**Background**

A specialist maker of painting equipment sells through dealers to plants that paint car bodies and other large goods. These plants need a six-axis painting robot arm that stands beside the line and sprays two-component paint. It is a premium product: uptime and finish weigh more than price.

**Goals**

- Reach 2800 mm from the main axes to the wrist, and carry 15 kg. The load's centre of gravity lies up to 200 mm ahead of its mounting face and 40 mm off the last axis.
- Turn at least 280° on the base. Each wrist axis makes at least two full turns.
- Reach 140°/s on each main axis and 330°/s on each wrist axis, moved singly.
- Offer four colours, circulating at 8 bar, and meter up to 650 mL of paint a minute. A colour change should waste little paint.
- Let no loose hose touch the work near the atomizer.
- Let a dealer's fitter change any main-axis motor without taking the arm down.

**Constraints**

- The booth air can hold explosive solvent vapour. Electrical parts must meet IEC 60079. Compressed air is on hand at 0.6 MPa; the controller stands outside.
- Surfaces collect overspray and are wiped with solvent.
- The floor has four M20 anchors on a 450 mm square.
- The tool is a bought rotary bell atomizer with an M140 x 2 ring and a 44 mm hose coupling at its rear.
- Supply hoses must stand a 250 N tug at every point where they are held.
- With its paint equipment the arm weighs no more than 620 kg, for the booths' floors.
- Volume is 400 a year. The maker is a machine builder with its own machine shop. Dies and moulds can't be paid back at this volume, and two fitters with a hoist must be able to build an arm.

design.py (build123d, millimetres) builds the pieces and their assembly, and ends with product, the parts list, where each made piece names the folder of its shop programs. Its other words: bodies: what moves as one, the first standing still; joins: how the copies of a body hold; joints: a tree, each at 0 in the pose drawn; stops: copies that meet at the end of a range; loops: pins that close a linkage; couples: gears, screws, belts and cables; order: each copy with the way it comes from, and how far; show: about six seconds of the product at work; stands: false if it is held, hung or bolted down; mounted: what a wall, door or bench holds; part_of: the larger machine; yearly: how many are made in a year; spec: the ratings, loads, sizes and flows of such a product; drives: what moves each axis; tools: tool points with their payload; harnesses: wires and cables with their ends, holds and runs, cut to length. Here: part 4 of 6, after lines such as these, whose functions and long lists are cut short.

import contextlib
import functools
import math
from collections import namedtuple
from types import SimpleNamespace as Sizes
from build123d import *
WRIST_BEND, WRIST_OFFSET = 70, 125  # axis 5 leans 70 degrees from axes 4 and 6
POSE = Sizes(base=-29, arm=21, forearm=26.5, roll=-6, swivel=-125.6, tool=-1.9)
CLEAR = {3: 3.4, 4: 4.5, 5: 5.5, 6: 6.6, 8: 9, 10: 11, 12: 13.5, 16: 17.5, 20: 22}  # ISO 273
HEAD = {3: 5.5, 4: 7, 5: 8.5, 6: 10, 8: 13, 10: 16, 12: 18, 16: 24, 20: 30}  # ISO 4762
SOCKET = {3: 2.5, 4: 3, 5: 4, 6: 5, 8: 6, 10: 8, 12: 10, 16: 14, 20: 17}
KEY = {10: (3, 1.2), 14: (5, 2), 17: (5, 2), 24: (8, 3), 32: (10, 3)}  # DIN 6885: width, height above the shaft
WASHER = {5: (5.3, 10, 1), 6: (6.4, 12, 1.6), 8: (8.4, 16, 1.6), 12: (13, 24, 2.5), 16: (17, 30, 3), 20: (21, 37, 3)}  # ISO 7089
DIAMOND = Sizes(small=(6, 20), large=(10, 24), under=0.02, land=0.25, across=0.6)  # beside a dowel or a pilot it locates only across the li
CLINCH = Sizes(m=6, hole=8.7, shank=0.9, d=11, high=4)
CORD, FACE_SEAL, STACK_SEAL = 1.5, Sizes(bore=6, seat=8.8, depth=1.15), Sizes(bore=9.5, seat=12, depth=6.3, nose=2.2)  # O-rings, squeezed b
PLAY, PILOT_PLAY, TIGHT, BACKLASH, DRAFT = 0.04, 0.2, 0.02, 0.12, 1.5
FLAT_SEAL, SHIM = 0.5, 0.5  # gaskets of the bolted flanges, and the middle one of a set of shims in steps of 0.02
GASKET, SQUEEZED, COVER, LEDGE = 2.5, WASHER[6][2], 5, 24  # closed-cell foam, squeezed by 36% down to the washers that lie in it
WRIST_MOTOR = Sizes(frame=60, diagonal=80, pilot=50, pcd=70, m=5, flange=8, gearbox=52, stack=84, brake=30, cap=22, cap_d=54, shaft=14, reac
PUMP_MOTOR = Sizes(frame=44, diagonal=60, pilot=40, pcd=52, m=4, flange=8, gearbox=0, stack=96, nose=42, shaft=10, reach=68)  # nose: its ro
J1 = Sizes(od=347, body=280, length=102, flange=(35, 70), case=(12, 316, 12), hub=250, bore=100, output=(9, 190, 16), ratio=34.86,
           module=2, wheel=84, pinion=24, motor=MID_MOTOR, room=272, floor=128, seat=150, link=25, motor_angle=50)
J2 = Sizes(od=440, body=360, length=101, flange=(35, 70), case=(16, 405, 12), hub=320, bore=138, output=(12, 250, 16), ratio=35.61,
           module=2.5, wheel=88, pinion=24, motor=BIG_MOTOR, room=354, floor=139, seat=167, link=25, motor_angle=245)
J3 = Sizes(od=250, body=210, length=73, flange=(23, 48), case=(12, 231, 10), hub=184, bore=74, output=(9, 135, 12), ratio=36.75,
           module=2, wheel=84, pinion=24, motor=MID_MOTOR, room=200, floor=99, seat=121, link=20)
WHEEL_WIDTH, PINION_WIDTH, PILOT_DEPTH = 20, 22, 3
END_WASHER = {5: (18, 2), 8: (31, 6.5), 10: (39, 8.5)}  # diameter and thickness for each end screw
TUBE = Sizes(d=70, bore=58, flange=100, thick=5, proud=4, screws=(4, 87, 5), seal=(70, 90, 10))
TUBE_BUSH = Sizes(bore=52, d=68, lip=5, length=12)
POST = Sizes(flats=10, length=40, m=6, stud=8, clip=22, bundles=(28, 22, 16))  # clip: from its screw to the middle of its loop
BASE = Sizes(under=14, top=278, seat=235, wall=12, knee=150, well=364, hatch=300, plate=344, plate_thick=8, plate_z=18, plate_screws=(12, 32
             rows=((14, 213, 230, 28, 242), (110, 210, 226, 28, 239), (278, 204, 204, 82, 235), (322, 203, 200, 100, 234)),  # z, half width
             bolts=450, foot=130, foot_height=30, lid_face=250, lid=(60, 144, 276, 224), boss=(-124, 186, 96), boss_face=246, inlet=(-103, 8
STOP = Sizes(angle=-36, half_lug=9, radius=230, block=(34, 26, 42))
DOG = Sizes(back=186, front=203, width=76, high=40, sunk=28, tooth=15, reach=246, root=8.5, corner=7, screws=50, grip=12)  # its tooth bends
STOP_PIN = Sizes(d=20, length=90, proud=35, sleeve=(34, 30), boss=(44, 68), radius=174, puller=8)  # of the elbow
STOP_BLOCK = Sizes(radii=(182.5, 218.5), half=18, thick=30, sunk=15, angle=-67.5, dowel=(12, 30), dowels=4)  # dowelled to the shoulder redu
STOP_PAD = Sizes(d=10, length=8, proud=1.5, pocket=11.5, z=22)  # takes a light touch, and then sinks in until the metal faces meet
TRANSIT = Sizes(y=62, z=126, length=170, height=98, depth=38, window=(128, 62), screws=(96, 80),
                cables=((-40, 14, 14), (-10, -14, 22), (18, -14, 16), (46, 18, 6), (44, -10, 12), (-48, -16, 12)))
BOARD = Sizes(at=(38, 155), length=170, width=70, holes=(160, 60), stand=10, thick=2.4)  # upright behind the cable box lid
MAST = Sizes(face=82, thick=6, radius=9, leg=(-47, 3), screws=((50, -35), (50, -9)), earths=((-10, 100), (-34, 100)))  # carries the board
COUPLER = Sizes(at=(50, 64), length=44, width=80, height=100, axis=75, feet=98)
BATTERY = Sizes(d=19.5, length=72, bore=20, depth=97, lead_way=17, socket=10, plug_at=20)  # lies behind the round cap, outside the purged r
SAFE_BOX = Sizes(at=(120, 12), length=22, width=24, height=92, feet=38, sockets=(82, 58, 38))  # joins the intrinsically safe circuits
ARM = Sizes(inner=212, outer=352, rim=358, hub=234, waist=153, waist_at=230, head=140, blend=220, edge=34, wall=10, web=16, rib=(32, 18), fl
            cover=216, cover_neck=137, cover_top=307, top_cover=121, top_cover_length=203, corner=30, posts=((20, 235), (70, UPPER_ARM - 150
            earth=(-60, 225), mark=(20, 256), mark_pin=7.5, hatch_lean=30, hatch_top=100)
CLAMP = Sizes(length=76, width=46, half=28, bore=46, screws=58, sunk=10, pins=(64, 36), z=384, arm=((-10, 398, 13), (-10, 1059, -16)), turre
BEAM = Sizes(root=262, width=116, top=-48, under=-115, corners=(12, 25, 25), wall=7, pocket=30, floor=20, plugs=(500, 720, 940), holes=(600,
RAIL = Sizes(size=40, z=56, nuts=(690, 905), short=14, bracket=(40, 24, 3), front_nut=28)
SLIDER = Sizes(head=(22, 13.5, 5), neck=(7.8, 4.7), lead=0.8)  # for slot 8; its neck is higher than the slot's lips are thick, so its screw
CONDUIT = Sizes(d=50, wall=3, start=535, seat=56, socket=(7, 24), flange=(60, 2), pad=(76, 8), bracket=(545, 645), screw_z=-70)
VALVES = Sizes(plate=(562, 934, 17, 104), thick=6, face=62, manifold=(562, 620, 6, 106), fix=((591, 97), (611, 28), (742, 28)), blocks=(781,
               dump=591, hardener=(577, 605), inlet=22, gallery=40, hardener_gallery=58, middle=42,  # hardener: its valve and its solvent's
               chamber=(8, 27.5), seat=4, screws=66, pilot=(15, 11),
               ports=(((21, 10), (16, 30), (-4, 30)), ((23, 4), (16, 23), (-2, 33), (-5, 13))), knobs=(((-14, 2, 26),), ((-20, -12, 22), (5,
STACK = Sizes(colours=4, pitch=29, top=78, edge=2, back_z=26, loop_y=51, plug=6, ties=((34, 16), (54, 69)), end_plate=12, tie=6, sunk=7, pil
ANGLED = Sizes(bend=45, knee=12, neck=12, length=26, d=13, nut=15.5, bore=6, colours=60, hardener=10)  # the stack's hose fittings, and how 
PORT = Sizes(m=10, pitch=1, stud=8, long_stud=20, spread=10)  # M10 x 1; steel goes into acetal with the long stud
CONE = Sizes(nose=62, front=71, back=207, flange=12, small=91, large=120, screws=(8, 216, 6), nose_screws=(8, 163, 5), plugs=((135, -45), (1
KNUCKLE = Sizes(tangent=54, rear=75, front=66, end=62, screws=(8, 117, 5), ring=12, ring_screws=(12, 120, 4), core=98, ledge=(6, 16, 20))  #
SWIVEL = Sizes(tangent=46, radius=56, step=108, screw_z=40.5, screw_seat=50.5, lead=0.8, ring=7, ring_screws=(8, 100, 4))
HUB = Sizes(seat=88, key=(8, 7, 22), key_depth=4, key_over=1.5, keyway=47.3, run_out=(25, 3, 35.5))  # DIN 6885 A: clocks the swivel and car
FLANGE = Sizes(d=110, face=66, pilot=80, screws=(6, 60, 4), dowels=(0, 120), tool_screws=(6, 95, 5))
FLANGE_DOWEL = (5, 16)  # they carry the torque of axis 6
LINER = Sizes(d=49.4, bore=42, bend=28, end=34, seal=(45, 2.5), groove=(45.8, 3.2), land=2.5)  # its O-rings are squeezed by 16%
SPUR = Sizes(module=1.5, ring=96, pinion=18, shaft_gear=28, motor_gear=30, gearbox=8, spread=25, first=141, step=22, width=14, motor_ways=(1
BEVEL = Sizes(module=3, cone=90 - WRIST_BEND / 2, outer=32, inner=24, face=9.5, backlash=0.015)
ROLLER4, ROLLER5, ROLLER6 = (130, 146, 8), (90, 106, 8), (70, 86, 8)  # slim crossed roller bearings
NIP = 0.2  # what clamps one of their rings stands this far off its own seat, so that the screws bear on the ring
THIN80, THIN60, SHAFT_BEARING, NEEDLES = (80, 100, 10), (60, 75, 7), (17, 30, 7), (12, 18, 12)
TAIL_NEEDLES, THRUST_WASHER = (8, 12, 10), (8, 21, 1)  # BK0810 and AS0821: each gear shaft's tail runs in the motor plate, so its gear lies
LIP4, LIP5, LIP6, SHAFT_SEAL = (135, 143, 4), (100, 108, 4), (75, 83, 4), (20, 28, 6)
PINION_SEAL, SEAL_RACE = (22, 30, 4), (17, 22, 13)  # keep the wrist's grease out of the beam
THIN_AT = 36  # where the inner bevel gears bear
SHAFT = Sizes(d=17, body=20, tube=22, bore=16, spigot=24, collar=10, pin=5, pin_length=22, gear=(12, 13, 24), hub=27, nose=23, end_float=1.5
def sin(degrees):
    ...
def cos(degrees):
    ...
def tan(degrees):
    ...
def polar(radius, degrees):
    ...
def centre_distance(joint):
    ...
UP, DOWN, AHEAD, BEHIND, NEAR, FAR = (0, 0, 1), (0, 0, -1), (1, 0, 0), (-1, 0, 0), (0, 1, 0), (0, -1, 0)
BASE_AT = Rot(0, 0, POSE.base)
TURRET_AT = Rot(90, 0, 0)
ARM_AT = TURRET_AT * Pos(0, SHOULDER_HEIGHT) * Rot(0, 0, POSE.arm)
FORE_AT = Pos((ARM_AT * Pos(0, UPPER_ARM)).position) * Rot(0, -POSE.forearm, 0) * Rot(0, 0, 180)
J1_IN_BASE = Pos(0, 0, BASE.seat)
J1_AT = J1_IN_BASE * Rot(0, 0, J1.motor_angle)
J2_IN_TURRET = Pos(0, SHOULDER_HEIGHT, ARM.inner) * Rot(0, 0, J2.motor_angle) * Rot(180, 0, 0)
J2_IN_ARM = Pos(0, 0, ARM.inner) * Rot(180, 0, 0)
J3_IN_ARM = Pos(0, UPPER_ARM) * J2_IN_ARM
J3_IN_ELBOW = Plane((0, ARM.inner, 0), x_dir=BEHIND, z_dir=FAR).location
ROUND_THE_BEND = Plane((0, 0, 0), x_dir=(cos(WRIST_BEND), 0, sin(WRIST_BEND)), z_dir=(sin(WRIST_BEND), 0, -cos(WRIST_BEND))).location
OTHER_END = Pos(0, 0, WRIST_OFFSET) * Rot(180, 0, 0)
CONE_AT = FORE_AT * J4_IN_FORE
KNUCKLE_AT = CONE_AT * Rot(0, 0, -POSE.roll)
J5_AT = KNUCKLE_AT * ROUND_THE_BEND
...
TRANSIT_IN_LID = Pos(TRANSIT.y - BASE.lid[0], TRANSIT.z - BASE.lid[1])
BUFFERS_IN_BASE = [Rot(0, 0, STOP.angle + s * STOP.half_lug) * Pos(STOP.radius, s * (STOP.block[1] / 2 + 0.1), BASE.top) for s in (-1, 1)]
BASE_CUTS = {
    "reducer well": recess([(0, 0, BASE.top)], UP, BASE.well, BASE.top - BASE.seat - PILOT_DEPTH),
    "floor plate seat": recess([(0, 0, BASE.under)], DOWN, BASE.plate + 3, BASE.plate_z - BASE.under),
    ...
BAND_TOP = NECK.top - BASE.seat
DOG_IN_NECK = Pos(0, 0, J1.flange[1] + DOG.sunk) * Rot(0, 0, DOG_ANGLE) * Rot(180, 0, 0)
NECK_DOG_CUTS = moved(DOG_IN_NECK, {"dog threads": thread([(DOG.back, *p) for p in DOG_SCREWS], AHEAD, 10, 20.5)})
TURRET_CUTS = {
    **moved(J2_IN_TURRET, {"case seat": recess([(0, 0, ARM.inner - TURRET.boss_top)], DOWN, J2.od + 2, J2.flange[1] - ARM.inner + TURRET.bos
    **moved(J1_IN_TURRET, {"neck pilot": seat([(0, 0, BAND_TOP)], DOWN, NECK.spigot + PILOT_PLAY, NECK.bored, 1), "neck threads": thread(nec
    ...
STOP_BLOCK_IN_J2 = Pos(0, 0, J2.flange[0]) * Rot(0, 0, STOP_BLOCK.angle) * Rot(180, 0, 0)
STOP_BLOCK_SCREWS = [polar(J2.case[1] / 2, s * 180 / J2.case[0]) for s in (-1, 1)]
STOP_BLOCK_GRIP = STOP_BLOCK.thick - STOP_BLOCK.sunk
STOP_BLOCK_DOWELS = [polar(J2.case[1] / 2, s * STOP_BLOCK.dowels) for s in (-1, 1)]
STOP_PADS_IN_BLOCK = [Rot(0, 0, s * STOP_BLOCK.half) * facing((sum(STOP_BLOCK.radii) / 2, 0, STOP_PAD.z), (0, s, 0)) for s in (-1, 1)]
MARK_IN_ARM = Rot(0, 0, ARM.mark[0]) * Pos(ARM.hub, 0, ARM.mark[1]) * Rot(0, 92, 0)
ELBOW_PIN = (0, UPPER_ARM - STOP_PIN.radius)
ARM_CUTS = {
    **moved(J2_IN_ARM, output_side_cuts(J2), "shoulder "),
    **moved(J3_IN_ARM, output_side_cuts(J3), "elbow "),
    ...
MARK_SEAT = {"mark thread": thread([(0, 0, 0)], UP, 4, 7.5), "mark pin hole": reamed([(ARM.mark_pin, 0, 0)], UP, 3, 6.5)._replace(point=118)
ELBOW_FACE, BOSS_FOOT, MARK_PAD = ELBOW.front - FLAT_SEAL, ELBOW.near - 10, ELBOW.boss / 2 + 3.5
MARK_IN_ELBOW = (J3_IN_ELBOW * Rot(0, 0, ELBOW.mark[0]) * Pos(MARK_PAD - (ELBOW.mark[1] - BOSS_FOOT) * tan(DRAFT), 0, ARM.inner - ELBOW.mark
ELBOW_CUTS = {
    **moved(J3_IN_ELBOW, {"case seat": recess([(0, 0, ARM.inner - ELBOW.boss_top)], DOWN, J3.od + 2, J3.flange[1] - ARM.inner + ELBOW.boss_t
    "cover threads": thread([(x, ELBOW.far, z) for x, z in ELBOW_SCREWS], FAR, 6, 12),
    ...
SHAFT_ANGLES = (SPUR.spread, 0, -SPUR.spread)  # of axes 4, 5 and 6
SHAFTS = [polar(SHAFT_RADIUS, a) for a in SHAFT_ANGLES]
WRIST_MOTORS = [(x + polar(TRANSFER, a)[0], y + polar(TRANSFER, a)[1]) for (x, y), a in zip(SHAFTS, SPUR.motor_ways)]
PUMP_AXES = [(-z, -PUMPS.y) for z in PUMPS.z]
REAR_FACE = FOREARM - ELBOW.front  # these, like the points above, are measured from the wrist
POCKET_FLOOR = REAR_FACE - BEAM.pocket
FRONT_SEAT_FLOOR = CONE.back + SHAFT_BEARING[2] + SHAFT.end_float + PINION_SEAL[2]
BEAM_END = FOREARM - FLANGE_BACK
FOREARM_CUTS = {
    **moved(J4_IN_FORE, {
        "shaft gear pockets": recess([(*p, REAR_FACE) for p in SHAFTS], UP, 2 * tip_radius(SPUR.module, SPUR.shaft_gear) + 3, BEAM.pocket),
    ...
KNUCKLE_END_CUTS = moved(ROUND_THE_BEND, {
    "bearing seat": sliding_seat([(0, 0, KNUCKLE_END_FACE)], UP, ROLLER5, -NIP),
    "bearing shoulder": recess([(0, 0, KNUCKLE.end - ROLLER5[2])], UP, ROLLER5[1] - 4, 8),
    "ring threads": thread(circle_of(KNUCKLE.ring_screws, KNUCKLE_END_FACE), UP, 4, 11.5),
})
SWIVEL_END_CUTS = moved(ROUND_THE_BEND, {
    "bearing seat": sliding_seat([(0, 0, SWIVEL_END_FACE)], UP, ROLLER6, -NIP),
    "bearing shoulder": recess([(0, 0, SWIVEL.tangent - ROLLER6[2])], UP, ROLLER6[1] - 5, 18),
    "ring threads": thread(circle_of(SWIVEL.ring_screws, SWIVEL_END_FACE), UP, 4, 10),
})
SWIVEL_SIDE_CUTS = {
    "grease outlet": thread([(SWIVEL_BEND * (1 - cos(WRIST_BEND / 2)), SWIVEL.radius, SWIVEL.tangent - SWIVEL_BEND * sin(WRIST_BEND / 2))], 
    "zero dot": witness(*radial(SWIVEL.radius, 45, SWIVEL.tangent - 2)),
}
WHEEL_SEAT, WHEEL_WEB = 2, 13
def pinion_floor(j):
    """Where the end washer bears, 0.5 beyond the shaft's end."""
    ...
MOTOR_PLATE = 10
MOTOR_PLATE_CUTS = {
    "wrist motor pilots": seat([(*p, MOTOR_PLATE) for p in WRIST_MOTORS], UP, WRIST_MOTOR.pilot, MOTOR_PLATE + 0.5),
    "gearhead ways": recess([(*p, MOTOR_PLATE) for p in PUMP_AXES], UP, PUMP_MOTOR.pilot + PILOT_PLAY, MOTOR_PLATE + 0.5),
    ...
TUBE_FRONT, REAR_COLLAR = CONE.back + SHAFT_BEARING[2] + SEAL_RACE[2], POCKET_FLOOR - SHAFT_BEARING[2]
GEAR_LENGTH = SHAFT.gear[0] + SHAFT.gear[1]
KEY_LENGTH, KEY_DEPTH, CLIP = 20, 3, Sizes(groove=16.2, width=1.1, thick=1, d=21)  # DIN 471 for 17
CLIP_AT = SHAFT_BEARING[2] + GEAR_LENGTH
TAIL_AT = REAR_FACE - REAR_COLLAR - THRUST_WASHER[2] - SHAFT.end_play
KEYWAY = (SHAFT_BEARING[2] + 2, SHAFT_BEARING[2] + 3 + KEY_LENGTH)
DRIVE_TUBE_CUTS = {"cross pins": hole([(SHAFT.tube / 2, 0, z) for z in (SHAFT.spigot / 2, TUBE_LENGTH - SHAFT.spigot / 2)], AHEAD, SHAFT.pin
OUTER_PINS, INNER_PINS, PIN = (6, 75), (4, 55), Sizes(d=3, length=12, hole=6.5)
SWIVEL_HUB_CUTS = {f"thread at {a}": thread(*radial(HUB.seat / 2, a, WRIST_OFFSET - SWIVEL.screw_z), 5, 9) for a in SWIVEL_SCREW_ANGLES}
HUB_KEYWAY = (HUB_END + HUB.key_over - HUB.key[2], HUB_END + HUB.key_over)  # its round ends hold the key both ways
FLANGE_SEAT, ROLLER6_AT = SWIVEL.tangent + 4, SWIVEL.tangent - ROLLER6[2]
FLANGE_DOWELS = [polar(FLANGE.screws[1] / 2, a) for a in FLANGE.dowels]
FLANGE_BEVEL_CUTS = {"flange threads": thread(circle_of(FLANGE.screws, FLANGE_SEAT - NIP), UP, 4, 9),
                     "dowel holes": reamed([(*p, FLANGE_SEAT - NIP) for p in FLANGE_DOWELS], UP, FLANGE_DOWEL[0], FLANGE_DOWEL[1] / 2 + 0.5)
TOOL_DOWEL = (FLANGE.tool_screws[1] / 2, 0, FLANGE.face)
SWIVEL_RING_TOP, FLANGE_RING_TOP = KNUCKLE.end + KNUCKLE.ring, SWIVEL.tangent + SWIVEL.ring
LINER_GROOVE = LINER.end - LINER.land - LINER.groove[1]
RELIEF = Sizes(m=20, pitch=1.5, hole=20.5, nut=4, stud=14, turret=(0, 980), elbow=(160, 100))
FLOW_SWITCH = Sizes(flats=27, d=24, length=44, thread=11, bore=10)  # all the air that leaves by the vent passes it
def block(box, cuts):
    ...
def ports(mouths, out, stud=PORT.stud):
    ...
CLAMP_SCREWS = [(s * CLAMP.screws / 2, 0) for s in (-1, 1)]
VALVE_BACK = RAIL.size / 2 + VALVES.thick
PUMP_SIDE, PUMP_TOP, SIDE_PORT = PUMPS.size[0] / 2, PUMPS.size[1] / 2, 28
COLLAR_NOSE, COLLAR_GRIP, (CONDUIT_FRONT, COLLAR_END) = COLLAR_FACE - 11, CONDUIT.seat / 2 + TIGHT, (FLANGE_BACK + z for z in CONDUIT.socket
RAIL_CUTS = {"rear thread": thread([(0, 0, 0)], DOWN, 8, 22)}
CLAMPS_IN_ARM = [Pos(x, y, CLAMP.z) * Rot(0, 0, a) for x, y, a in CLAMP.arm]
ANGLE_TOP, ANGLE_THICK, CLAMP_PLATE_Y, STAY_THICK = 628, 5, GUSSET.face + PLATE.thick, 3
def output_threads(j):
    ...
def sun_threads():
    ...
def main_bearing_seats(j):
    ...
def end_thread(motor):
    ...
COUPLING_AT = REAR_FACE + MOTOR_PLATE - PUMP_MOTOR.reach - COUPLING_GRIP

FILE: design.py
def inner_ring(size):
    bore, d, width = size
    race, lip = (bore + 0.24 * (d - bore)) / 2, (bore + 0.33 * (d - bore)) / 2
    low, high = 0.2 * width - PLAY / 2, 0.8 * width + PLAY / 2
    return turned([(bore / 2, 0, 0.2), (lip, 0), (lip, low), (race, low), (race, high), (lip, high), (lip, width), (bore / 2, width, 0.2)])


def outer_ring(size):
    """With the rolling elements as a band that runs in the inner ring's race."""
    bore, d, width = size
    race, lip = (bore + 0.24 * (d - bore) + PLAY) / 2, (d - 0.33 * (d - bore)) / 2
    return turned([(lip, 0), (d / 2, 0, 0.3), (d / 2, width, 0.3), (lip, width), (lip, 0.8 * width), (race, 0.8 * width), (race, 0.2 * width), (lip, 0.2 * width)])


def make_needle_bearing():
    return turned(ring(NEEDLES[0] + PLAY, NEEDLES[1], 0, NEEDLES[2], 0.5))


def make_tail_bearing():
    """Its open end lies on z = 0."""
    (bore, d, width), wall = TAIL_NEEDLES, 0.5
    return turned([((bore + PLAY) / 2, 0, wall), (d / 2, 0, wall), (d / 2, width, wall), (0, width), (0, width - wall), ((bore + PLAY) / 2, width - wall)])


def make_thrust_washer():
    bore, d, thick = THRUST_WASHER
    return plate(disc(d), thick, window=disc(bore + 2 * PLAY))


def lip_seal(size):
    """The air side lies on z = 0."""
    r, h, w = size[0] / 2, (size[1] - size[0]) / 2, size[2]
    return turned([(r + a * h, b * w) for a, b in ((0.25, 0), (1, 0), (1, 0.9), (0.93, 1), (0.75, 1), (0.75, 0.28), (0.4, 0.28), (0.35, 0.95), (0.2, 0.95), (0, 0.72))])


# ---------------------------------------------------------------- bought: fasteners
def hexagon(flats):
    return outline(*[polar(flats / 2 / cos(30), a) for a in range(0, 360, 60)])


def socket_screw(profile, key, top, depth):
    with BuildPart() as screw:
        revolve(half_section(profile), Axis.Z)
        extrude(level(top) * hexagon(key), -depth, mode=Mode.SUBTRACT)
    return screw.part


@functools.cache
def make_screw(standard, m, length):
    tip = [(0, -length), (m / 2, -length, min(0.12 * m, 0.6))]
    if standard in ("ISO4762", "ISO10644"):
        _, d, thick = WASHER.get(m, (0, 0, 0))
        under = [(m / 2, -thick), (d / 2, -thick), (d / 2, 0)] if standard == "ISO10644" else [(m / 2, 0)]  # a captive washer is drawn in one with its screw
        return socket_screw([*tip, *under, (HEAD[m] / 2, 0), (HEAD[m] / 2, m, 0.08 * m), (0, m)], SOCKET[m], m, 0.55 * m)
    if standard == "ISO10642":
        return socket_screw([*tip, (m / 2, -0.62 * m), (1.12 * m, 0), (0, 0)], 0.625 * m, 0, 0.45 * m)
    return socket_screw([*tip, (m / 2, 0), (0, 0)], m / 2, 0, 0.4 * m)


def pin(d, length):
    return turned([(0, 0), (d / 2, 0, 0.1 * d), (d / 2, length, 0.1 * d), (0, length)])


def make_diamond_pin(d, length):
    """Its lands lie along y."""
    half, shank, head, land, waist = length / 2, (d + TIGHT) / 2, (d - DIAMOND.under) / 2, DIAMOND.land * d / 2, DIAMOND.across * d / 2
    with BuildPart() as locator:
        revolve(half_section([(0, 0), (shank, 0, 0.6), (shank, half), (head, half), (head, length, 0.6), (0, length)]), Axis.Z)
        for s in (-1, 1):
            flank = outline((s * land, -d / 2), (s * d, -d / 2), (s * d, d / 2), (s * land, d / 2), (s * waist, 0))
            extrude(level(half) * flank, half, mode=Mode.SUBTRACT)
    return locator.part


def make_hub_key():
    width, high, length = HUB.key
    with BuildPart() as key:
        with BuildSketch(across(HUB.seat / 2 - HUB.key_depth)):
            SlotOverall(length - 0.2, width - 0.02, rotation=90)
        extrude(amount=high)
    return key.part


def make_stop_sleeve():
    return turned(ring(STOP_PIN.d - 0.5, STOP_PIN.sleeve[0], 0, STOP_PIN.sleeve[1], 1))


def make_spring_pin():
    with BuildPart() as rolled:
        revolve(half_section(ring(SHAFT.pin - 2, SHAFT.pin, -SHAFT.pin_length / 2, SHAFT.pin_length / 2)), Axis.Z)
        extrude(panel(0, SHAFT.pin, -0.3, 0.3), SHAFT.pin_length, both=True, mode=Mode.SUBTRACT)
    return rolled.part


SLOT_NUT_THREAD = thread([(0, 0, 0)], UP, 6, 5)


def make_slot_nut():
    return block(((-11, -6.75, -5), (11, 6.75, 0)), {"thread": SLOT_NUT_THREAD})


SLIDER_THREAD = thread([(0, 0, 0)], UP, 6, SLIDER.head[2] + SLIDER.neck[1])


def make_slot_slider():
    """The top of its neck lies on z = 0."""
    (length, width, thick), (neck, high) = SLIDER.head, SLIDER.neck
    with BuildPart() as slider:
        extrude(centred(0, 0, length, neck), -high)
        extrude(level(-high) * centred(0, 0, length, width), -thick)
        chamfer([edge for end in slider.faces().filter_by(Axis.X) for edge in end.edges()], SLIDER.lead)
        machine({"thread": SLIDER_THREAD})
    return slider.part


def washer(m):
    bore, d, thick = WASHER[m]
    return plate(disc(d), thick, window=disc(bore))


def make_clinch_nut():
    c = CLINCH
    return turned([(c.m / 2, -c.shank), (c.hole / 2, -c.shank), (c.hole / 2, 0), (c.d / 2, 0), (c.d / 2, c.high), (c.m / 2, c.high)])


def make_lock_nut():
    return plate(hexagon(26), RELIEF.nut, window=disc(RELIEF.m))


def o_ring(bore, cord=CORD):
    with BuildPart() as seal:
        Torus((bore + cord) / 2, cord / 2)
    return seal.part


def make_shaft_key():
    with BuildPart() as key:
        extrude(across(SHAFT.d / 2 - KEY_DEPTH) * centred(0, 0, KEY[SHAFT.d][0] - 0.02, KEY_LENGTH, 2.45), KEY[SHAFT.d][0])
    return key.part


def make_circlip():
    with BuildPart() as clip:
        add(plate(disc(CLIP.d), CLIP.thick, window=disc(CLIP.groove)))
        extrude(panel(-CLIP.d, 0, -1, 1), CLIP.thick, mode=Mode.SUBTRACT)
    return clip.part


def make_core_plug():
    return turned([(0, -6), (12.54, -6, 1), (12.54, 0), (11.3, 0), (11.3, -4.8), (0, -4.8)])


def screw_in_part(m, stud, flats, nut, body=(), bore=0):
    """A stud below z = 0, a hexagon, and round steps (diameter, top) above it."""
    with BuildPart() as piece:
        revolve(half_section([(0, -stud), (m / 2, -stud, 0.4), (m / 2, 0), (0, 0)]), Axis.Z)
        extrude(hexagon(flats), nut)
        for d, top in body:
            revolve(half_section([(0, nut), (d / 2, nut), (d / 2, top, 0.8), (0, top)]), Axis.Z)
        if bore:
            extrude(disc(bore), 100, both=True, mode=Mode.SUBTRACT)
    return piece.part


def make_drain_plug():  # DIN 906
    return socket_screw([(0, -PORT.stud), (PORT.m / 2, -PORT.stud, 0.6), (PORT.m / 2, 0), (0, 0)], PORT.m / 2, 0, 4)


def screw_plug(m, collar, stud):  # DIN 908
    return socket_screw([(0, -stud), (m / 2, -stud, 0.6), (m / 2, 0), (collar / 2, 0), (collar / 2, 3, 0.4), (0, 3)], m / 2, 3, 5)


POST_THREAD, STANDOFF_THREAD, CLIP_BAND = thread([(0, 0, POST.length)], UP, POST.m, 12), thread([(0, 0, BOARD.stand)], UP, 3, 7), 2


def standoff(tapped_hole, stud, flats):
    with BuildPart() as piece:
        add(screw_in_part(tapped_hole.d, stud, flats, tapped_hole.mouths[0][2]))
        machine({"thread": tapped_hole})
    return piece.part


def make_cable_post():
    return standoff(POST_THREAD, POST.stud, POST.flats)


def make_board_standoff():
    return standoff(STANDOFF_THREAD, 4.5, 5.5)


def p_clip(d):
    """It is screwed down open, and latched round the bundle with one hand. The bundle runs along x."""
    with BuildPart() as clip:
        add(plate(panel(-7.5, 7.5, -7.5, POST.clip, 1), 1.6, ([(0, 0)], CLEAR[POST.m])))
        extrude(Plane.YZ * disc(d + 2 * CLIP_BAND, POST.clip, d / 2 + CLIP_BAND - 0.5), 9, both=True)
        extrude(Plane.YZ * centred(POST.clip, d + 2 * CLIP_BAND, 10, 4), 5, both=True)  # the latch
        extrude(Plane.YZ * disc(d, POST.clip, d / 2 + CLIP_BAND - 0.5), 9, both=True, mode=Mode.SUBTRACT)
    return clip.part


# ---------------------------------------------------------------- bought: paint, air and electric parts
TUBE_FITTING, SMALL_ELBOW, PURGE_ELBOW, PURGE_NUT, SWITCH_HEIGHT, BYPASS_HEIGHT = 18, (18, 20), (30, 28), 8, 52, 12
GROMMET = Sizes(bore=36, length=16, lip=3)


def make_hose_fitting():
    return screw_in_part(PORT.m, PORT.stud, 14, 8, [(13.5, TUBE_FITTING)], 6)


def make_tube_fitting():
    return screw_in_part(PORT.m, PORT.stud, 13, 8, [(12, TUBE_FITTING)], 4)


def make_pilot_fitting():
    return screw_in_part(PORT.m, PORT.stud, 13, 8, [(10, TUBE_FITTING)], 2.5)


ANGLED_LEG = Pos(0, 0, ANGLED.knee) * Rot(0, ANGLED.bend, 0)


def make_angled_fitting():
    """Its leg swivels on the stud, and leans toward +x."""
    a = ANGLED
    mitre = Plane((0, 0, a.knee), z_dir=(sin(a.bend / 2), 0, cos(a.bend / 2)))
    leg = [(a.bore / 2, -a.d), (a.d / 2, -a.d), (a.d / 2, a.neck), (a.nut / 2, a.neck), (a.nut / 2, a.length, 1.5), (a.bore / 2, a.length)]
    stud, leg = screw_in_part(PORT.m, PORT.stud, 14, 5, [(a.d, a.knee + a.d)], a.bore), ANGLED_LEG * turned(leg)
    halves = [split(stud, mitre, Keep.BOTTOM), split(leg, mitre, Keep.TOP)]
    with BuildPart() as fitting:
        add(halves)
    return fitting.part


def elbow_fitting(m, stud, flats, d, size, bore):
    """The tube leaves along +x."""
    high, out = size
    with BuildPart() as fitting:
        add(screw_in_part(m, stud, flats, 6, [(d, high + d / 2 + 1)]))
        extrude(across(0) * disc(d - 1, 0, high), out)
        extrude(across(0) * disc(bore, 0, high), out, mode=Mode.SUBTRACT)
        extrude(level(high + bore / 2 + 0.5) * disc(bore + 0.5), -100, mode=Mode.SUBTRACT)
    return fitting.part


def make_tube_elbow():
    return elbow_fitting(PORT.m, PORT.stud, 14, 13, SMALL_ELBOW, 4)


def make_purge_elbow():
    return split(elbow_fitting(20, 14, 26, 25, PURGE_ELBOW, 9), level(PURGE_NUT), Keep.TOP)


def make_purge_nut():
    return screw_in_part(20, 14, 32, PURGE_NUT, bore=9.5)


def make_battery_cap():
    with BuildPart() as plug:
        revolve(half_section([(0, -15), (12.5, -15, 1), (12.5, 0), (40, 0), (40, 9, 2), (0, 9)]), Axis.Z)
        extrude(level(9) * (Rot(0, 0, -25) * centred(0, 0, 36, 36, 2)), 16)
    return plug.part


def make_relief_valve():
    return screw_in_part(RELIEF.m, RELIEF.stud, 30, 8, [(28, 20)], 8)


def make_flow_switch():
    f = FLOW_SWITCH
    with BuildPart() as switch:
        extrude(hexagon(f.flats), f.thread + 3)
        extrude(disc(f.d), f.length)
        machine({"thread": recess([(0, 0, 0)], DOWN, RELIEF.m, f.thread), "bore": hole([(0, 0, 0)], DOWN, f.bore, f.length - 10),
                 "inlets": hole(*radial(f.d / 2, 0, f.length - 16), f.bore - 1, f.d)})
    return switch.part


def make_safe_box():
    b = SAFE_BOX
    with BuildPart() as box:
        add(plate(centred(0, 0, 14, b.feet + 12, 3), 5, ([(0, s * b.feet / 2) for s in (-1, 1)], CLEAR[5])))
        extrude(centred(0, 0, b.length, b.width, 2), b.height)
    return box.part


def make_pump_relief_valve():
    with BuildPart() as valve:
        add(screw_in_part(PORT.m, PORT.stud, 14, 6, [(12, BYPASS_HEIGHT)]))
        extrude(disc(5 - PLAY), -PUMP_TOP - 2)
    return valve.part


def make_check_insert():
    return turned(ring(3.5, FACE_SEAL.bore + 2 * PLAY, -12, 0))


def make_pressure_switch():
    return screw_in_part(PORT.m, PORT.stud, 24, 12, [(32, SWITCH_HEIGHT - 8), (12, SWITCH_HEIGHT)])


def make_test_point():
    return screw_in_part(PORT.m, PORT.long_stud, 24, 8, [(23, 20), (12, 34)])


def make_dust_cap():
    return turned([(6, 20), (8, 20), (8, 34), (10, 34), (10, 40, 1), (0, 40), (0, 36), (6, 36)])


def make_colour_valve():
    """Shut: the needle's cone lies on the edge where the chamber's floor meets the seat bore."""
    r = VALVES.seat / 2
    edge = VALVES.chamber[1] + (VALVES.chamber[0] / 2 - r) * tan(20)
    with BuildPart() as valve:
        add(screw_in_part(PORT.m, PORT.long_stud, 19, 6, [(18, 16)]))
        revolve(half_section([(0, -edge - r), (r + 0.5, 0.5 - edge), (r + 0.5, -PORT.long_stud), (0, -PORT.long_stud)]), Axis.Z)
        extrude(side(0) * disc(8, 0, VALVES.pilot[1]), -VALVES.pilot[0])
    return valve.part


VALVE_DEPTH = VALVES.face - VALVE_BACK
VALVE_BLOCK_PORTS, PURGE_BLOCK_PORTS = (ports([(x, VALVE_DEPTH, z) for x, z in places], NEAR) for places in VALVES.ports)
REGULATOR_LENGTH = 2 * (VALVES.regulator - VALVES.blocks[1]) - VALVES.block[0]

REGULATOR_PORT = ports([(8, VALVE_DEPTH / 2 + 4, -VALVES.block[1] / 2)], DOWN)


def valve_body(length, screw_x, tapped, caps, stacks_on=False):
    """A module of the valve stack: its spigot plugs into the gallery of the one behind it."""
    s, gallery = STACK_SEAL, (VALVES.middle - VALVE_BACK, VALVES.gallery - VALVES.z)
    with BuildPart() as body:
        extrude(side(0) * centred(0, 0, length, VALVES.block[1], 4), -VALVE_DEPTH)
        for x, z, d, high in caps:
            extrude(side(VALVE_DEPTH) * disc(d, x, z), -high)
        extrude(across(-length / 2) * disc(s.seat - PLAY, *gallery), s.nose - s.depth)
        extrude(across(-length / 2) * disc(s.bore, *gallery), 0.1 - s.depth)
        machine({"inlet": hole([(-length / 2 - s.depth, *gallery)], BEHIND, 7, s.depth + 4)})
        if stacks_on:
            machine({"socket": seat([(length / 2, *gallery)], AHEAD, s.seat, s.depth), "gallery": hole([(length / 2, *gallery)], AHEAD, 7, length)})
        machine({"ports": tapped, "screw holes": hole([(screw_x, VALVE_DEPTH, s * VALVES.screws / 2) for s in (-1, 1)], NEAR, CLEAR[5], VALVE_DEPTH + 1)})
    return body.part


def flush_module(tapped, knobs):
    return valve_body(VALVES.block[0], -20, tapped, [(x, z, *cap) for x, z, d in knobs for cap in ((d, 14), (12, 20))], stacks_on=True)


def make_flush_valve_block():
    return flush_module(VALVE_BLOCK_PORTS, VALVES.knobs[0])


def make_solvent_and_air_block():
    return flush_module(PURGE_BLOCK_PORTS, VALVES.knobs[1])


def make_paint_regulator():
    return valve_body(REGULATOR_LENGTH, 18, REGULATOR_PORT, [(0, 0, 46, 5), (0, 0, 18, 14)])


def make_transit_frame():
    t = TRANSIT
    with BuildPart() as frame:
        extrude(centred(0, 0, t.length + 12, t.height + 12, 4), 4)
        extrude(centred(0, 0, t.length, t.height, 4), t.depth)
        extrude(centred(0, 0, *t.window), t.depth, mode=Mode.SUBTRACT)
        machine({"screw holes": hole([(*p, t.depth) for p in corners_of(*t.screws)], UP, CLEAR[5], t.depth + 1)})
    return frame.part


def make_transit_modules():
    t = TRANSIT
    with BuildPart() as modules:
        add(plate(centred(0, 0, *t.window), t.depth + 5, *[([(x, y)], d) for x, y, d in t.cables]))
        for x in (-28, 5, 32):
            extrude(level(t.depth + 2) * centred(x, 0, 1, t.window[1]), 3, mode=Mode.SUBTRACT)
        extrude(level(t.depth + 2) * centred(0, 2, t.window[0], 1), 3, mode=Mode.SUBTRACT)
    return modules.part


def make_power_coupler():
    c = COUPLER
    with BuildPart() as housing:
        add(plate(centred(0, 0, 20, c.feet + 14, 3), 5, ([(0, s * c.feet / 2) for s in (-1, 1)], CLEAR[5])))
        extrude(centred(0, 0, c.length, c.width, 3), c.height)
    return housing.part


def make_hose_grommet():
    g, inside = GROMMET, CONDUIT.d / 2 - CONDUIT.wall
    return turned([(g.bore / 2, -g.lip, 2), (CONDUIT.d / 2, -g.lip, 1), (CONDUIT.d / 2, 0), (inside + 0.3, 0), (inside + 0.3, g.length, 2), (g.bore / 2, g.length, 2)])


def make_tube_bush():
    b, grip = TUBE_BUSH, TUBE.bore / 2 + TIGHT * 2
    with BuildPart() as bush:
        revolve(Plane.XZ * outline((b.bore / 2, -b.length, 1.5), (grip, -b.length, 1), (grip, 0), (b.d / 2, 0), (b.d / 2, b.lip, 1), (b.bore / 2, b.lip, 6)), Axis.Z)
    return bush.part


def make_battery_socket():
    """The pack bears on its contacts, at z = 0; its cone lies on the step of the well."""
    r, neck = BATTERY.bore / 2 - 0.05, BATTERY.lead_way / 2 - 0.25
    foot = -BATTERY.socket - (BATTERY.bore / 2 - r) / tan(59)
    return turned([(0, -BATTERY.plug_at), (neck, -BATTERY.plug_at, 0.5), (neck, foot - (r - neck) / tan(59)), (r, foot), (r, -2), (6, -2), (6, 0), (0, 0)])


def make_battery_pack():
    return plate(disc(BATTERY.d), BATTERY.length)


# ---------------------------------------------------------------- the assembly, step by step
PLACES, BODIES, JOINS, ORDER, FITTINGS = {}, {}, [], [], {}
BENCH = [ORDER]
FLIP = Rot(180, 0, 0)
CAP, WASHERED, SUNK, SET = "ISO4762", "ISO10644", "ISO10642", "ISO4026"
SCREW_KINDS, SCREWS = {CAP: "Screw", WASHERED: "Sems screw", SUNK: "Countersunk screw", SET: "Set screw"}, {}


def up(z, turn=0):
    return Pos(0, 0, z) * Rot(0, 0, turn)


def place(piece, body, *places):
    """Notes where copies of a piece sit and what carries them, and gives their names."""
    known = PLACES.setdefault(piece, [])
    names = [f"{piece}-{len(known) + k + 1}" for k in range(len(places))]
    known += places
    BODIES.setdefault(body, []).extend(names)
    return names


def step(names, frame, out, travel):
    BENCH[-1].append({"put": names, "from": way(frame, *out), "travel": travel} if BENCH[-1] else {"put": names})


def put_key(body, at, along):
    BENCH[-1].append({"put": place("Shaft key", body, at), "path": [way(at, KEY_DEPTH + 0.5, 0, 0), way(at, 0, 0, along)]})


def put(piece, body, *places, out=UP, travel=40, into=None, by="press"):
    """One step: the copies come from the way out, which is given in the piece's own frame."""
    names = place(piece, body, *places)
    step(names, places[0], out, travel)
    JOINS.extend([name, into, by] for name in names if into)
    return names[0]


def put_unit(at, *parts, out=UP, travel=40):
    """The parts of one bought unit: (piece, body), with their places in the unit if they have any."""
    names = [name for piece, body, *places in parts for name in place(piece, body, *[at * p for p in places or [Pos()]])]
    step(names, at, out, travel)
    return names


def put_bearing(kind, at, inner, outer, out=UP, travel=40, shaft=None, housing=None, bonded=None):
    """shaft and housing: where a ring is tight; bonded: where the outer ring slides in with retaining compound."""
    rings = put_unit(at, (f"{kind} inner ring", inner), (f"{kind} outer ring", outer), out=out, travel=travel)
    JOINS.extend(join for join in ([rings[0], shaft, "press"], [rings[1], housing, "press"], [rings[1], bonded, "glue"]) if join[1])


def screw_in(piece, body, frame, cut, above=0, travel=30, turn=0, into=None):
    """Puts a copy into each hole of a cut; it bears so far above the hole's mouth."""
    return put(piece, body, *[frame * facing(p, cut.out) * up(above, turn) for p in cut.mouths], travel=travel, into=into)


def singly(cut):
    return [cut._replace(mouths=[p]) for p in cut.mouths]


def fasten(body, frame, cut, grip, length, standard=CAP, beyond=2, washers=False, kind=None):
    """Screws are class 8.8 or better, and go in with threadlocker, which also seals the threads that go through."""
    if washers:
        standard, grip = WASHERED, grip + WASHER[cut.d][2]
    name = f"{kind or SCREW_KINDS[standard]} M{cut.d}x{length}"
    SCREWS[name] = (standard, cut.d, length)
    return screw_in(name, body, frame, cut, grip, length + beyond)


def fit_ports(frame, cut, lines):
    """A fitting in each port of a cut. lines: each line's name and the diameter of its hose."""
    for (name, d), port in zip(lines, singly(cut)):
        piece = {4: "Pilot fitting", 6: "Tube fitting", 8: "Hose fitting"}[d]
        screw_in(piece, "forearm", frame, port)
        FITTINGS[name] = (piece, len(PLACES[piece]), up(TUBE_FITTING))


def fit_angled(name, frame, mouth, turn):
    put("Angled fitting", "forearm", frame * Plane(mouth, x_dir=(cos(turn), 0, sin(turn)), z_dir=NEAR).location, travel=30)
    FITTINGS[name] = ("Angled fitting", len(PLACES["Angled fitting"]), ANGLED_LEG * up(ANGLED.length))


def fit_valve(name, frame, mouth, out, pilot, above=0):
    """pilot: the way in which its pilot tube leaves."""
    put("Colour valve", "forearm", frame * Plane(mouth, x_dir=pilot, z_dir=out).location * up(above, -90), travel=35)
    FITTINGS[f"{name} pilot"] = ("Colour valve", len(PLACES["Colour valve"]), facing((0, *VALVES.pilot), NEAR))


@contextlib.contextmanager
def built_aside(name, frame, out, travel):
    BENCH.append([])
    yield
    ORDER.append({"group": name, "steps": BENCH.pop()})
    step(["@" + name], frame, out, travel)


def fit_drive(joint, j, at, output_at, housing, body, output_body, motor, wheel, pinion, end_washer, motor_turn=0):
    """Seal, reducer and motor of a main joint go into their casting; flange sealant closes the grease room at case, output, tube and motor."""
    title, sun, spinning = joint.capitalize(), f"{joint} sun", f"{joint} rotor"
    put("Tube seal", body, at * up(j.floor + TUBE.seal[2] + 0.5) * FLIP, travel=140, into=housing)
    with built_aside(f"{joint} reducer", at, DOWN, 130):
        put_unit(at, (f"{title} reducer case", body), (f"{title} main bearing", body, *[up(z) for z in main_bearing_seats(j)]),
                 (f"{title} reducer output", output_body, at.inverse() * output_at), (f"{title} sun gear", sun, up(j.length)))
        put(wheel, sun, at * up(j.length + WHEEL_SEAT))
        fasten(sun, at * up(j.length), sun_threads(), WHEEL_WEB - WHEEL_SEAT, 20)
    cuts = case_side_cuts(j)
    grip = j.flange[1] - j.flange[0]
    length, threads = round(grip + 2.5 * j.case[2] - 10), cuts["case threads"]
    if j is J2:
        under_block = [min(threads.mouths, key=lambda mouth: math.dist(mouth, point(STOP_BLOCK_IN_J2, *p))) for p in STOP_BLOCK_SCREWS]
        block_at = at * STOP_BLOCK_IN_J2
        with built_aside("stop block", block_at, UP, 40):
            stop = put("Stop block", body, block_at)
            put("Stop dowel", body, *[block_at * Pos(*p, -STOP_BLOCK.dowel[1] / 2) for p in STOP_BLOCK_DOWELS], out=DOWN, into=stop)
            for pad in STOP_PADS_IN_BLOCK:
                put("Stop pad", body, block_at * pad * up(STOP_PAD.proud - STOP_PAD.length), into=stop, by="glue")
        fasten(body, at, threads._replace(mouths=under_block), grip + STOP_BLOCK_GRIP, length + STOP_BLOCK_GRIP)
        threads = threads._replace(mouths=[mouth for mouth in threads.mouths if mouth not in under_block])
    fasten(body, at, threads, grip, length)
    shaft, turn = at * Pos(centre_distance(j), 0), meshed(0, j.wheel, j.pinion, 0)
    with built_aside(f"{joint} motor", at, UP, 300):
        put_unit(shaft * up(j.seat, motor_turn), (f"{motor} stator", body), (f"{motor} brake", body), (f"{motor} encoder", body), (f"{motor} rotor", spinning, up(0, turn - motor_turn)))
        put(pinion, spinning, shaft * up(j.length + WHEEL_SEAT, turn), out=DOWN)
        put(end_washer, spinning, PLACES[pinion][-1] * up(pinion_floor(j)) * FLIP)
        fasten(spinning, shaft * up(j.seat), end_thread(j.motor), END_WASHER[j.motor.end][1] + 0.5, round(2.5 * j.motor.end + 5), SUNK)
    fasten(body, at, cuts["motor threads"], j.motor.flange, round(2.5 * j.motor.m + 5))
    screw_in("Grease plug", body, at, cuts["grease inlet"])


def bolt_output(j, at, body, tube):
    fasten(body, at, output_threads(j), j.link, j.link + (25 if j.output[2] == 16 else 15), washers=j is not J1)  # the iron base needs none
    with built_aside(tube.lower(), at, DOWN, j.seat + j.link + 60):
        liner = put(tube, body, at)
        for mouth in (up(-j.link - TUBE.thick) * FLIP, up(j.seat + TUBE.proud)):
            put("Tube bush", body, at * mouth, travel=20, into=liner)
    fasten(body, at, output_side_cuts(j)["tube threads"], TUBE.thick, 16)
    if j is not J1:
        screw_in("Grease plug", body, at, output_side_cuts(j)["grease outlet"])


def put_dowel(j, at, body, casting):
    put("Joint dowel", body, at * Pos(j.output[1] / 2, 0, -12), into=casting)


def put_mark(body, at, casting):
    put("Drive pin", body, at * Pos(ARM.mark_pin, 0, -PIN.length / 2), into=casting)
    put("Zero mark", body, at)
    fasten(body, at, MARK_SEAT["mark thread"], 6, 12)


def put_clips(body, frame, cut, along, clip):
    for p in cut.mouths:
        at = frame * Plane(p, x_dir=along, z_dir=cut.out).location
        put("Cable post", body, at)
        put(clip, body, at * up(POST.length))
        fasten(body, at, POST_THREAD, 1.6, 10)


def put_gasket(gasket, body, at, frame, threads, out):
    """The washers that limit its squeeze are pushed into its undersize eyes on the bench."""
    with built_aside(gasket.lower(), at, out, 40):
        foam = put(gasket, body, at)
        screw_in("Washer M6", body, frame, threads, travel=10, into=foam)


def close(cover, gasket, body, rim, frame, threads, out=UP, valve=None):
    """A cover on its gasket, with a washer in the gasket at each screw. valve: (piece, place in the cover, what holds it from inside)."""
    at = rim * up(SQUEEZED if out == UP else -SQUEEZED - COVER)
    put_gasket(gasket, body, rim * up((out[2] * SQUEEZED - GASKET) / 2), frame, threads, out)
    with built_aside(cover.lower(), rim, out, 40) if valve else contextlib.nullcontext():
        put(cover, body, at, out=out)
        if valve:
            middle = at * facing((*valve[1], COVER / 2), out)
            put(valve[0], body, middle * up(COVER / 2))
            put(valve[2], body, middle * FLIP * up(COVER / 2))
    fasten(body, frame, threads, SQUEEZED + COVER, 16, kind="Cover screw")


def put_with_nuts(piece, body, at, back, points, out=UP):
    """A bracket with clinch nuts, which are pressed in from behind; z of back points into the sheet."""
    with built_aside(f"{piece.lower()} {len(PLACES.get(piece, [])) + 1}", at, out, 40):
        put("Clinch nut", body, *[back * Pos(*p) * FLIP for p in points], travel=8, into=put(piece, body, at))


def clamp_hoses(body, at):
    put("Clamp half", body, at * up(CLAMP.half) * FLIP, out=DOWN)
    put("Clamp half", body, at * up(CLAMP.half))
    fasten(body, at, thread([(*p, 0) for p in CLAMP_SCREWS], UP, 6, 6), 2 * CLAMP.half - CLAMP.sunk, 55)


J1_OUT, J2_AT, J2_OUT, J3_AT, J3_OUT = BASE_AT * J1_IN_BASE, TURRET_AT * J2_IN_TURRET, ARM_AT * J2_IN_ARM, FORE_AT * J3_IN_ELBOW, ARM_AT * J3_IN_ARM
WRIST_AXES = ("roll", "swivel", "twist")
PINION_SHAFTS = [f"{name.capitalize()} pinion shaft" for name in WRIST_AXES]
SHAFT_TURNS = [meshed(-POSE.roll, SPUR.ring, SPUR.pinion, a) for a in SHAFT_ANGLES]
SHAFT_GEAR_ORDER, MOTOR_GEAR_ORDER = (0, 2, 1), (1, 0, 2)
OUTER_AT = KNUCKLE_AT * Rot(0, 0, 180 / BEVEL.outer - POSE.swivel)
MIDDLE_TURN = POSE.swivel + POSE.tool + 180 / BEVEL.inner
MIDDLE_AT, INNER_AT = J5_AT * Rot(0, 0, MIDDLE_TURN), KNUCKLE_AT * Rot(0, 0, 180 / BEVEL.inner - MIDDLE_TURN)
BELL_AT = TOOL_AT * BELL_IN_TOOL
DECK_AT = BASE_AT * up(BASE.plate_z - SQUEEZED)
FLOOR_PLATE_AT = DECK_AT * up(-BASE.plate_thick)
MAST_AT = BASE_AT * across(MAST.face - MAST.thick).location
LID_AT = BASE_AT * LID_IN_BASE
TRANSIT_AT = LID_AT * TRANSIT_IN_LID * up(SQUEEZED + COVER)
CLAMPS_AT = [TURRET_AT * Pos(*CLAMP.turret[:2]) * up(CLAMP.z, CLAMP.turret[2]), *[ARM_AT * at for at in CLAMPS_IN_ARM],
             FORE_AT * Plane((CLAMP.elbow[0], CLAMP_PLATE_Y, CLAMP.elbow[1]), x_dir=UP, z_dir=NEAR).location]
PUMP_NAMES = ("hardener pump", "paint pump")
PILOT_WAY = (*polar(1, STACK.pilot_turn), 0)
COLOURS = [f"colour {k + 1}" for k in range(STACK.colours)]
HARDENER_LINES, MIXER_LINES, FLUSH_LINES = ("hardener", "hardener solvent"), ("mixer solvent", "mixer flush pilot"), ("solvent", "flush air", "solvent pilot", "flush air pilot")
STACK_LINES = (*HARDENER_LINES, *COLOURS, *[f"{colour} return" for colour in COLOURS])
SUPPLIES = dict.fromkeys(STACK_LINES, 8) | dict(zip(MIXER_LINES + FLUSH_LINES, (6, 4, 8, 8, 4, 4)))  # the hoses from the booth, and their diameters


def assemble_waist():
    base = put("Base", "base", BASE_AT)
    put("Stop buffer", "base", *[BASE_AT * at for at in BUFFERS_IN_BASE], travel=60)
    fasten("base", BASE_AT, BASE_CUTS["buffer threads"], STOP.block[2] - 12, 45, washers=True)
    put_dowel(J1, J1_OUT, "base", base)
    screw_in("Drain plug", "base", BASE_AT, BASE_CUTS["drain thread"], -0.3)
    with built_aside("waist", J1_AT, UP, 120):
        neck = put("Neck flange", "turret", J1_AT)
        fit_drive("waist", J1, J1_AT, J1_OUT, neck, "turret", "base", "Axis motor", "Centre wheel", "Motor pinion", "Pinion washer", -90)
        with built_aside("turret", TURRET_AT, NEAR, 280):
            put("Turret", "turret", TURRET_AT)
            put_clips("turret", TURRET_AT, TURRET_CUTS["post threads"], NEAR, "Large cable clip")
        fasten("turret", TURRET_AT, TURRET_CUTS["neck threads"], BAND_TOP - J1.flange[1] - 12, 50)
    bolt_output(J1, J1_OUT, "base", "Waist cable tube")
    put("Stop dog", "turret", J1_AT * DOG_IN_NECK, out=AHEAD, travel=70)
    fasten("turret", J1_AT, NECK_DOG_CUTS["dog threads"], DOG.grip, 30)


def assemble_shoulder():
    fit_drive("shoulder", J2, J2_AT, J2_OUT, "Turret-1", "turret", "upper arm", "Shoulder motor", "Shoulder wheel", "Shoulder pinion", "Shoulder pinion washer")
    with built_aside("upper arm", ARM_AT, UP, 40):
        arm = put("Upper arm", "upper arm", ARM_AT)
        put_dowel(J2, J2_OUT, "upper arm", arm)
        put_dowel(J3, J3_OUT, "upper arm", arm)
        put_clips("upper arm", ARM_AT, ARM_CUTS["post threads"], NEAR, "Cable clip")
        screw_in("Earth screw", "upper arm", ARM_AT, ARM_CUTS["earth thread"], 1)
        put_mark("upper arm", ARM_AT * MARK_IN_ARM, arm)
        at = ARM_AT * Pos(*ELBOW_PIN, ARM.inner - STOP_PIN.proud)
        put("Stop sleeve", "upper arm", at * up(1), out=DOWN, into=put("Stop pin", "upper arm", at, out=DOWN, travel=70, into=arm))
    bolt_output(J2, J2_OUT, "upper arm", "Shoulder cable tube")


def assemble_elbow():
    with built_aside("elbow", J3_AT, UP, 40):
        housing = put("Elbow housing", "forearm", FORE_AT)
        fit_drive("elbow", J3, J3_AT, J3_OUT, housing, "forearm", "upper arm", "Axis motor", "Centre wheel", "Motor pinion", "Pinion washer")
        put_clips("forearm", FORE_AT, ELBOW_CUTS["post thread"], AHEAD, "Cable clip")
        put_mark("forearm", FORE_AT * MARK_IN_ELBOW, housing)
    bolt_output(J3, J3_OUT, "upper arm", "Elbow cable tube")


def transfer_gear_at(axis, k):
    """The middle pair of gears is turned round, so that its teeth pass behind the others."""
    return axis * (up(POCKET_FLOOR + GEAR_LENGTH) * FLIP if k == 1 else up(POCKET_FLOOR))


def fit_drive_shaft(k):
    """The rear bearing and a thrust washer locate the shaft, and the front one floats in its seat as the arm warms. One seal keeps the purge air out of the beam, the other the wrist's grease."""
    body, axis = f"{WRIST_AXES[k]} shaft", CONE_AT * Pos(*SHAFTS[k]) * up(0, SHAFT_TURNS[k])
    put("Shaft seal", "forearm", axis * up(REAR_COLLAR - SHAFT_SEAL[2] - 1), travel=50, into="Forearm-1")
    with built_aside(body, CONE_AT, DOWN, 1000):
        front = put(PINION_SHAFTS[k], body, axis)
        put_bearing("Shaft bearing", axis * up(CONE.back), body, "forearm", shaft=front)
        put("Seal race", body, axis * up(TUBE_FRONT - SEAL_RACE[2]), into=front)
        put("Pinion seal", "forearm", axis * up(FRONT_SEAT_FLOOR) * FLIP, out=DOWN, into="Forearm-1")
        tube = put("Drive tube", body, axis * up(TUBE_FRONT))
        rear = put("Gear shaft", body, axis * up(REAR_COLLAR))
        put("Spring pin", body, *[PLACES["Drive tube"][-1] * facing((0, 0, p[2]), AHEAD) for p in DRIVE_TUBE_CUTS["cross pins"].mouths], into=tube)
    put_bearing("Shaft bearing", axis * up(REAR_COLLAR), body, "forearm", UP, 50, housing="Forearm-1")
    return axis, rear


def assemble_forearm():
    put("Forearm gasket", "forearm", FORE_AT * across(ELBOW_FACE).location)
    with built_aside("forearm", FORE_AT, AHEAD, 230):
        forearm = put("Forearm", "forearm", FORE_AT)
        put("Core plug", "forearm", *[FORE_AT * facing(p, FAR) for p in FOREARM_CUTS["core plug seats"].mouths], into=forearm)
        for name, inward in (("wrist dowel holes", AHEAD), ("housing dowel holes", BEHIND), ("motor plate dowel holes", BEHIND)):
            first, second = FOREARM_CUTS[name].mouths
            for piece, p in (("Dowel", first), ("Diamond pin", second)):
                put(piece, "forearm", FORE_AT * Plane(p, x_dir=Vector(second) - Vector(first), z_dir=inward).location * up(-10), into=forearm)
        collar = put("Conduit collar", "forearm", CONE_AT, out=DOWN, into=forearm)
        put("Liner O-ring", "forearm", CONE_AT * up(COLLAR_NOSE + LINER.land + LINER.groove[1] / 2), out=DOWN, travel=10, into=collar, by="snap")
        with built_aside("conduit", CONE_AT, UP, 30):
            put("Conduit", "forearm", CONE_AT * up(CONDUIT_FRONT), into=collar, by="glue")
            put("Conduit bracket", "forearm", FORE_AT * side(BEAM.width / 2 + 2).location, out=BEHIND, travel=120)
            put("Hose grommet", "forearm", FORE_AT * across(CONDUIT.start).location, out=DOWN, into="Conduit-1")
        shafts = [fit_drive_shaft(k) for k in range(3)]
        for k in SHAFT_GEAR_ORDER:
            (axis, rear), body = shafts[k], f"{WRIST_AXES[k]} shaft"
            put_key(body, axis * up(REAR_COLLAR + sum(KEYWAY) / 2), 50)
            put("Shaft gear", body, transfer_gear_at(axis, k), out=DOWN if k == 1 else UP)
            put("Circlip", body, axis * up(REAR_COLLAR + CLIP_AT), travel=20, into=rear, by="snap")
            put("Thrust washer", body, axis * up(REAR_COLLAR + TAIL_AT), travel=20)
        screw_in("Pump O-ring", "forearm", FORE_AT, FOREARM_CUTS["gearhead seals"], -1.1, into="Forearm-1")
        with built_aside("motor plate", CONE_AT, UP, 60):
            plate_at = CONE_AT * up(REAR_FACE)
            motor_plate = put("Motor plate", "forearm", plate_at)
            put("Tail bearing", "forearm", *[plate_at * Pos(*p) for p in SHAFTS], travel=20, into=motor_plate)
            for k, name in enumerate(WRIST_AXES):
                turn = meshed(SHAFT_TURNS[k], SPUR.shaft_gear, SPUR.motor_gear, SPUR.motor_ways[k])
                axis = CONE_AT * Pos(*WRIST_MOTORS[k])
                put_unit(axis * up(REAR_FACE + MOTOR_PLATE), *[(f"Wrist {part}", "forearm") for part in ("gearbox", "motor stator", "motor brake", "motor encoder")],
                         ("Wrist gearbox output", f"{name} gearbox", up(0, turn)), ("Wrist motor rotor", f"{name} rotor"))
            for k in MOTOR_GEAR_ORDER:
                body, axis = f"{WRIST_AXES[k]} gearbox", PLACES["Wrist gearbox output"][k] * up(-REAR_FACE - MOTOR_PLATE)
                put("Gear spacer", body, axis * up(POCKET_FLOOR + GEAR_LENGTH), out=DOWN)
                put_key(body, axis * Pos((WRIST_MOTOR.shaft - SHAFT.d) / 2, 0, POCKET_FLOOR + GEAR_LENGTH / 2), -50)
                put("Motor gear", body, transfer_gear_at(axis, k), out=UP if k == 1 else DOWN)
                put("End washer", body, axis * up(POCKET_FLOOR) * FLIP)
                fasten(body, PLACES["Wrist gearbox output"][k], end_thread(WRIST_MOTOR), MOTOR_PLATE + BEAM.pocket - WRIST_MOTOR.reach + END_WASHER[5][1], 12)
            for name, p, turn in zip(PUMP_NAMES, PUMP_AXES, (90, 0)):
                put_unit(CONE_AT * Pos(*p) * up(REAR_FACE + MOTOR_PLATE, -90), ("Pump motor", "forearm", up(0, turn)), ("Pump motor shaft", name), travel=80)
                put("Pump coupling", name, CONE_AT * Pos(*p) * up(COUPLING_AT, -90), out=DOWN)
            fasten("forearm", plate_at, MOTOR_PLATE_CUTS["wrist motor threads"], WRIST_MOTOR.flange, 16)
            fasten("forearm", plate_at, MOTOR_PLATE_CUTS["pump motor threads"], PUMP_MOTOR.flange, 16)
        fasten("forearm", FORE_AT, FOREARM_CUTS["motor plate threads"], MOTOR_PLATE, 20)
        fasten("forearm", FORE_AT, FOREARM_CUTS["conduit bracket threads"], 2, 10)
        fasten("forearm", FORE_AT, FOREARM_CUTS["accessory threads"], -0.5, 6, SET)  # they keep the beam closed
        with built_aside("rail", FORE_AT, UP, 120):
            put("Rail", "forearm", FORE_AT * Pos(0, 0, RAIL.z) * across(BEAM.root).location)
            for piece, x, y in (*[("Slot nut", x, 15.5) for x in RAIL.nuts], ("Slot slider", BEAM_END - RAIL.front_nut, RAIL.size / 2)):
                put(piece, "forearm", FORE_AT * Plane((x, y, RAIL.z), x_dir=AHEAD, z_dir=NEAR).location, out=AHEAD, travel=BEAM_END - x + 20)
        screw_in("Sealing washer", "forearm", PLACES["Rail"][0], RAIL_CUTS["rear thread"], 12)
        fasten("forearm", PLACES["Rail"][0], RAIL_CUTS["rear thread"], 13, 30)
        foot, flank = FORE_AT * facing((BEAM_END - RAIL.bracket[2], 0, RAIL.z), AHEAD), RAIL.size / 2 + RAIL.bracket[2]
        put_with_nuts("Rail bracket", "forearm", FORE_AT * side(flank).location, foot, [(0, 0)], DOWN)
        fasten("forearm", foot, thread([(0, 0, 0)], UP, 6, 4), RAIL.bracket[2] + CONE.flange, 20, SUNK)
        fasten("forearm", FORE_AT, thread([(BEAM_END - RAIL.front_nut, flank, RAIL.z)], NEAR, 6, 14), 0, 14)
    fasten("forearm", FORE_AT, ELBOW_CUTS["forearm threads"], BEAM.root - ELBOW_FACE, 50)


def put_drive_pins(body, frame, pattern, z, tube):
    put("Drive pin", body, *[frame * Pos(p) for p in circle_of(pattern, z - PIN.length / 2)], into=tube)

def put_liner(body, at):
    with built_aside(f"{body} liner", at, DOWN, 30):
        liner = put("Hose liner", body, at)
        for leg in (at, at * ROUND_THE_BEND):
            put("Liner O-ring", body, leg * up(LINER_GROOVE + LINER.groove[1] / 2), travel=10, into=liner, by="snap")


def assemble_swivel():
    hub_at = J5_AT * up(0, POSE.swivel)
    with built_aside("swivel hub", J5_AT, UP, 60):
        hub = put("Swivel hub", "swivel", hub_at)
        for at, body in ((MIDDLE_AT, "first middle bevel"), (MIDDLE_AT * OTHER_END, "second middle bevel")):
            with built_aside(body, at, DOWN, 80):
                bevel = put("Middle bevel", body, at)
                put("Middle bevel shim", body, at * up(THIN_AT - SHIM))
                for z in (THIN_AT, THIN_AT + THIN60[2]):
                    put_bearing("Inner tube bearing", at * up(z), body, "swivel", shaft=bevel, bonded=hub)
                if at is MIDDLE_AT:
                    put_drive_pins(body, at, INNER_PINS, WRIST_OFFSET / 2, bevel)
                    put("Bevel sleeve", body, at, into=bevel, by="glue")
        put_bearing("Swivel bearing", J5_AT * up(KNUCKLE.end - ROLLER5[2]), "swivel", "knuckle", shaft=hub, bonded="Knuckle-1")
        put("Swivel nut", "swivel", hub_at)  # with threadlocker
        put("Hub key", "swivel", hub_at * up(sum(HUB_KEYWAY) / 2), out=AHEAD, travel=15)
    seal_ring = put("Swivel ring", "knuckle", J5_AT)
    fasten("knuckle", KNUCKLE_AT, KNUCKLE_END_CUTS["ring threads"], KNUCKLE.ring + NIP, 20)
    put("Swivel seal", "knuckle", J5_AT * up(SWIVEL_RING_TOP) * FLIP, out=DOWN, into=seal_ring)
    put_liner("swivel", SWIVEL_AT)
    swivel = put("Swivel", "swivel", SWIVEL_AT, out=DOWN, travel=110, into=hub, by="glue")  # it stops on the hub's end; retaining compound takes up the seat's play
    for cut in SWIVEL_HUB_CUTS.values():
        fasten("swivel", hub_at, cut, SWIVEL.screw_seat - HUB.seat / 2, 12)
    screw_in("Drain plug", "swivel", SWIVEL_AT, SWIVEL_SIDE_CUTS["grease outlet"], -0.3)
    with built_aside("flange bevel", J6_AT, UP, 40):
        bevel = put("Flange bevel", "flange", TOOL_AT)
        put_bearing("Flange bearing", J6_AT * up(ROLLER6_AT), "flange", "swivel", shaft=bevel, bonded=swivel)
        put("Flange dowel", "flange", *[TOOL_AT * Pos(*p, FLANGE_SEAT - FLANGE_DOWEL[1] / 2) for p in FLANGE_DOWELS], into=bevel)
    seal_ring = put("Flange ring", "swivel", J6_AT)
    fasten("swivel", SWIVEL_AT, SWIVEL_END_CUTS["ring threads"], SWIVEL.ring + NIP, 16, SUNK)
    put("Flange seal", "swivel", J6_AT * up(FLANGE_RING_TOP) * FLIP, out=DOWN, into=seal_ring)
    with built_aside("tool flange", TOOL_AT, UP, 40):
        flange = put("Tool flange", "flange", TOOL_AT)
        put("Diamond pin", "flange", TOOL_AT * Pos(TOOL_DOWEL) * up(-10), into=flange)
    fasten("flange", TOOL_AT, FLANGE_BEVEL_CUTS["flange threads"], FLANGE.face - PILOT_DEPTH - 4.5 - FLANGE_SEAT + NIP, 16)
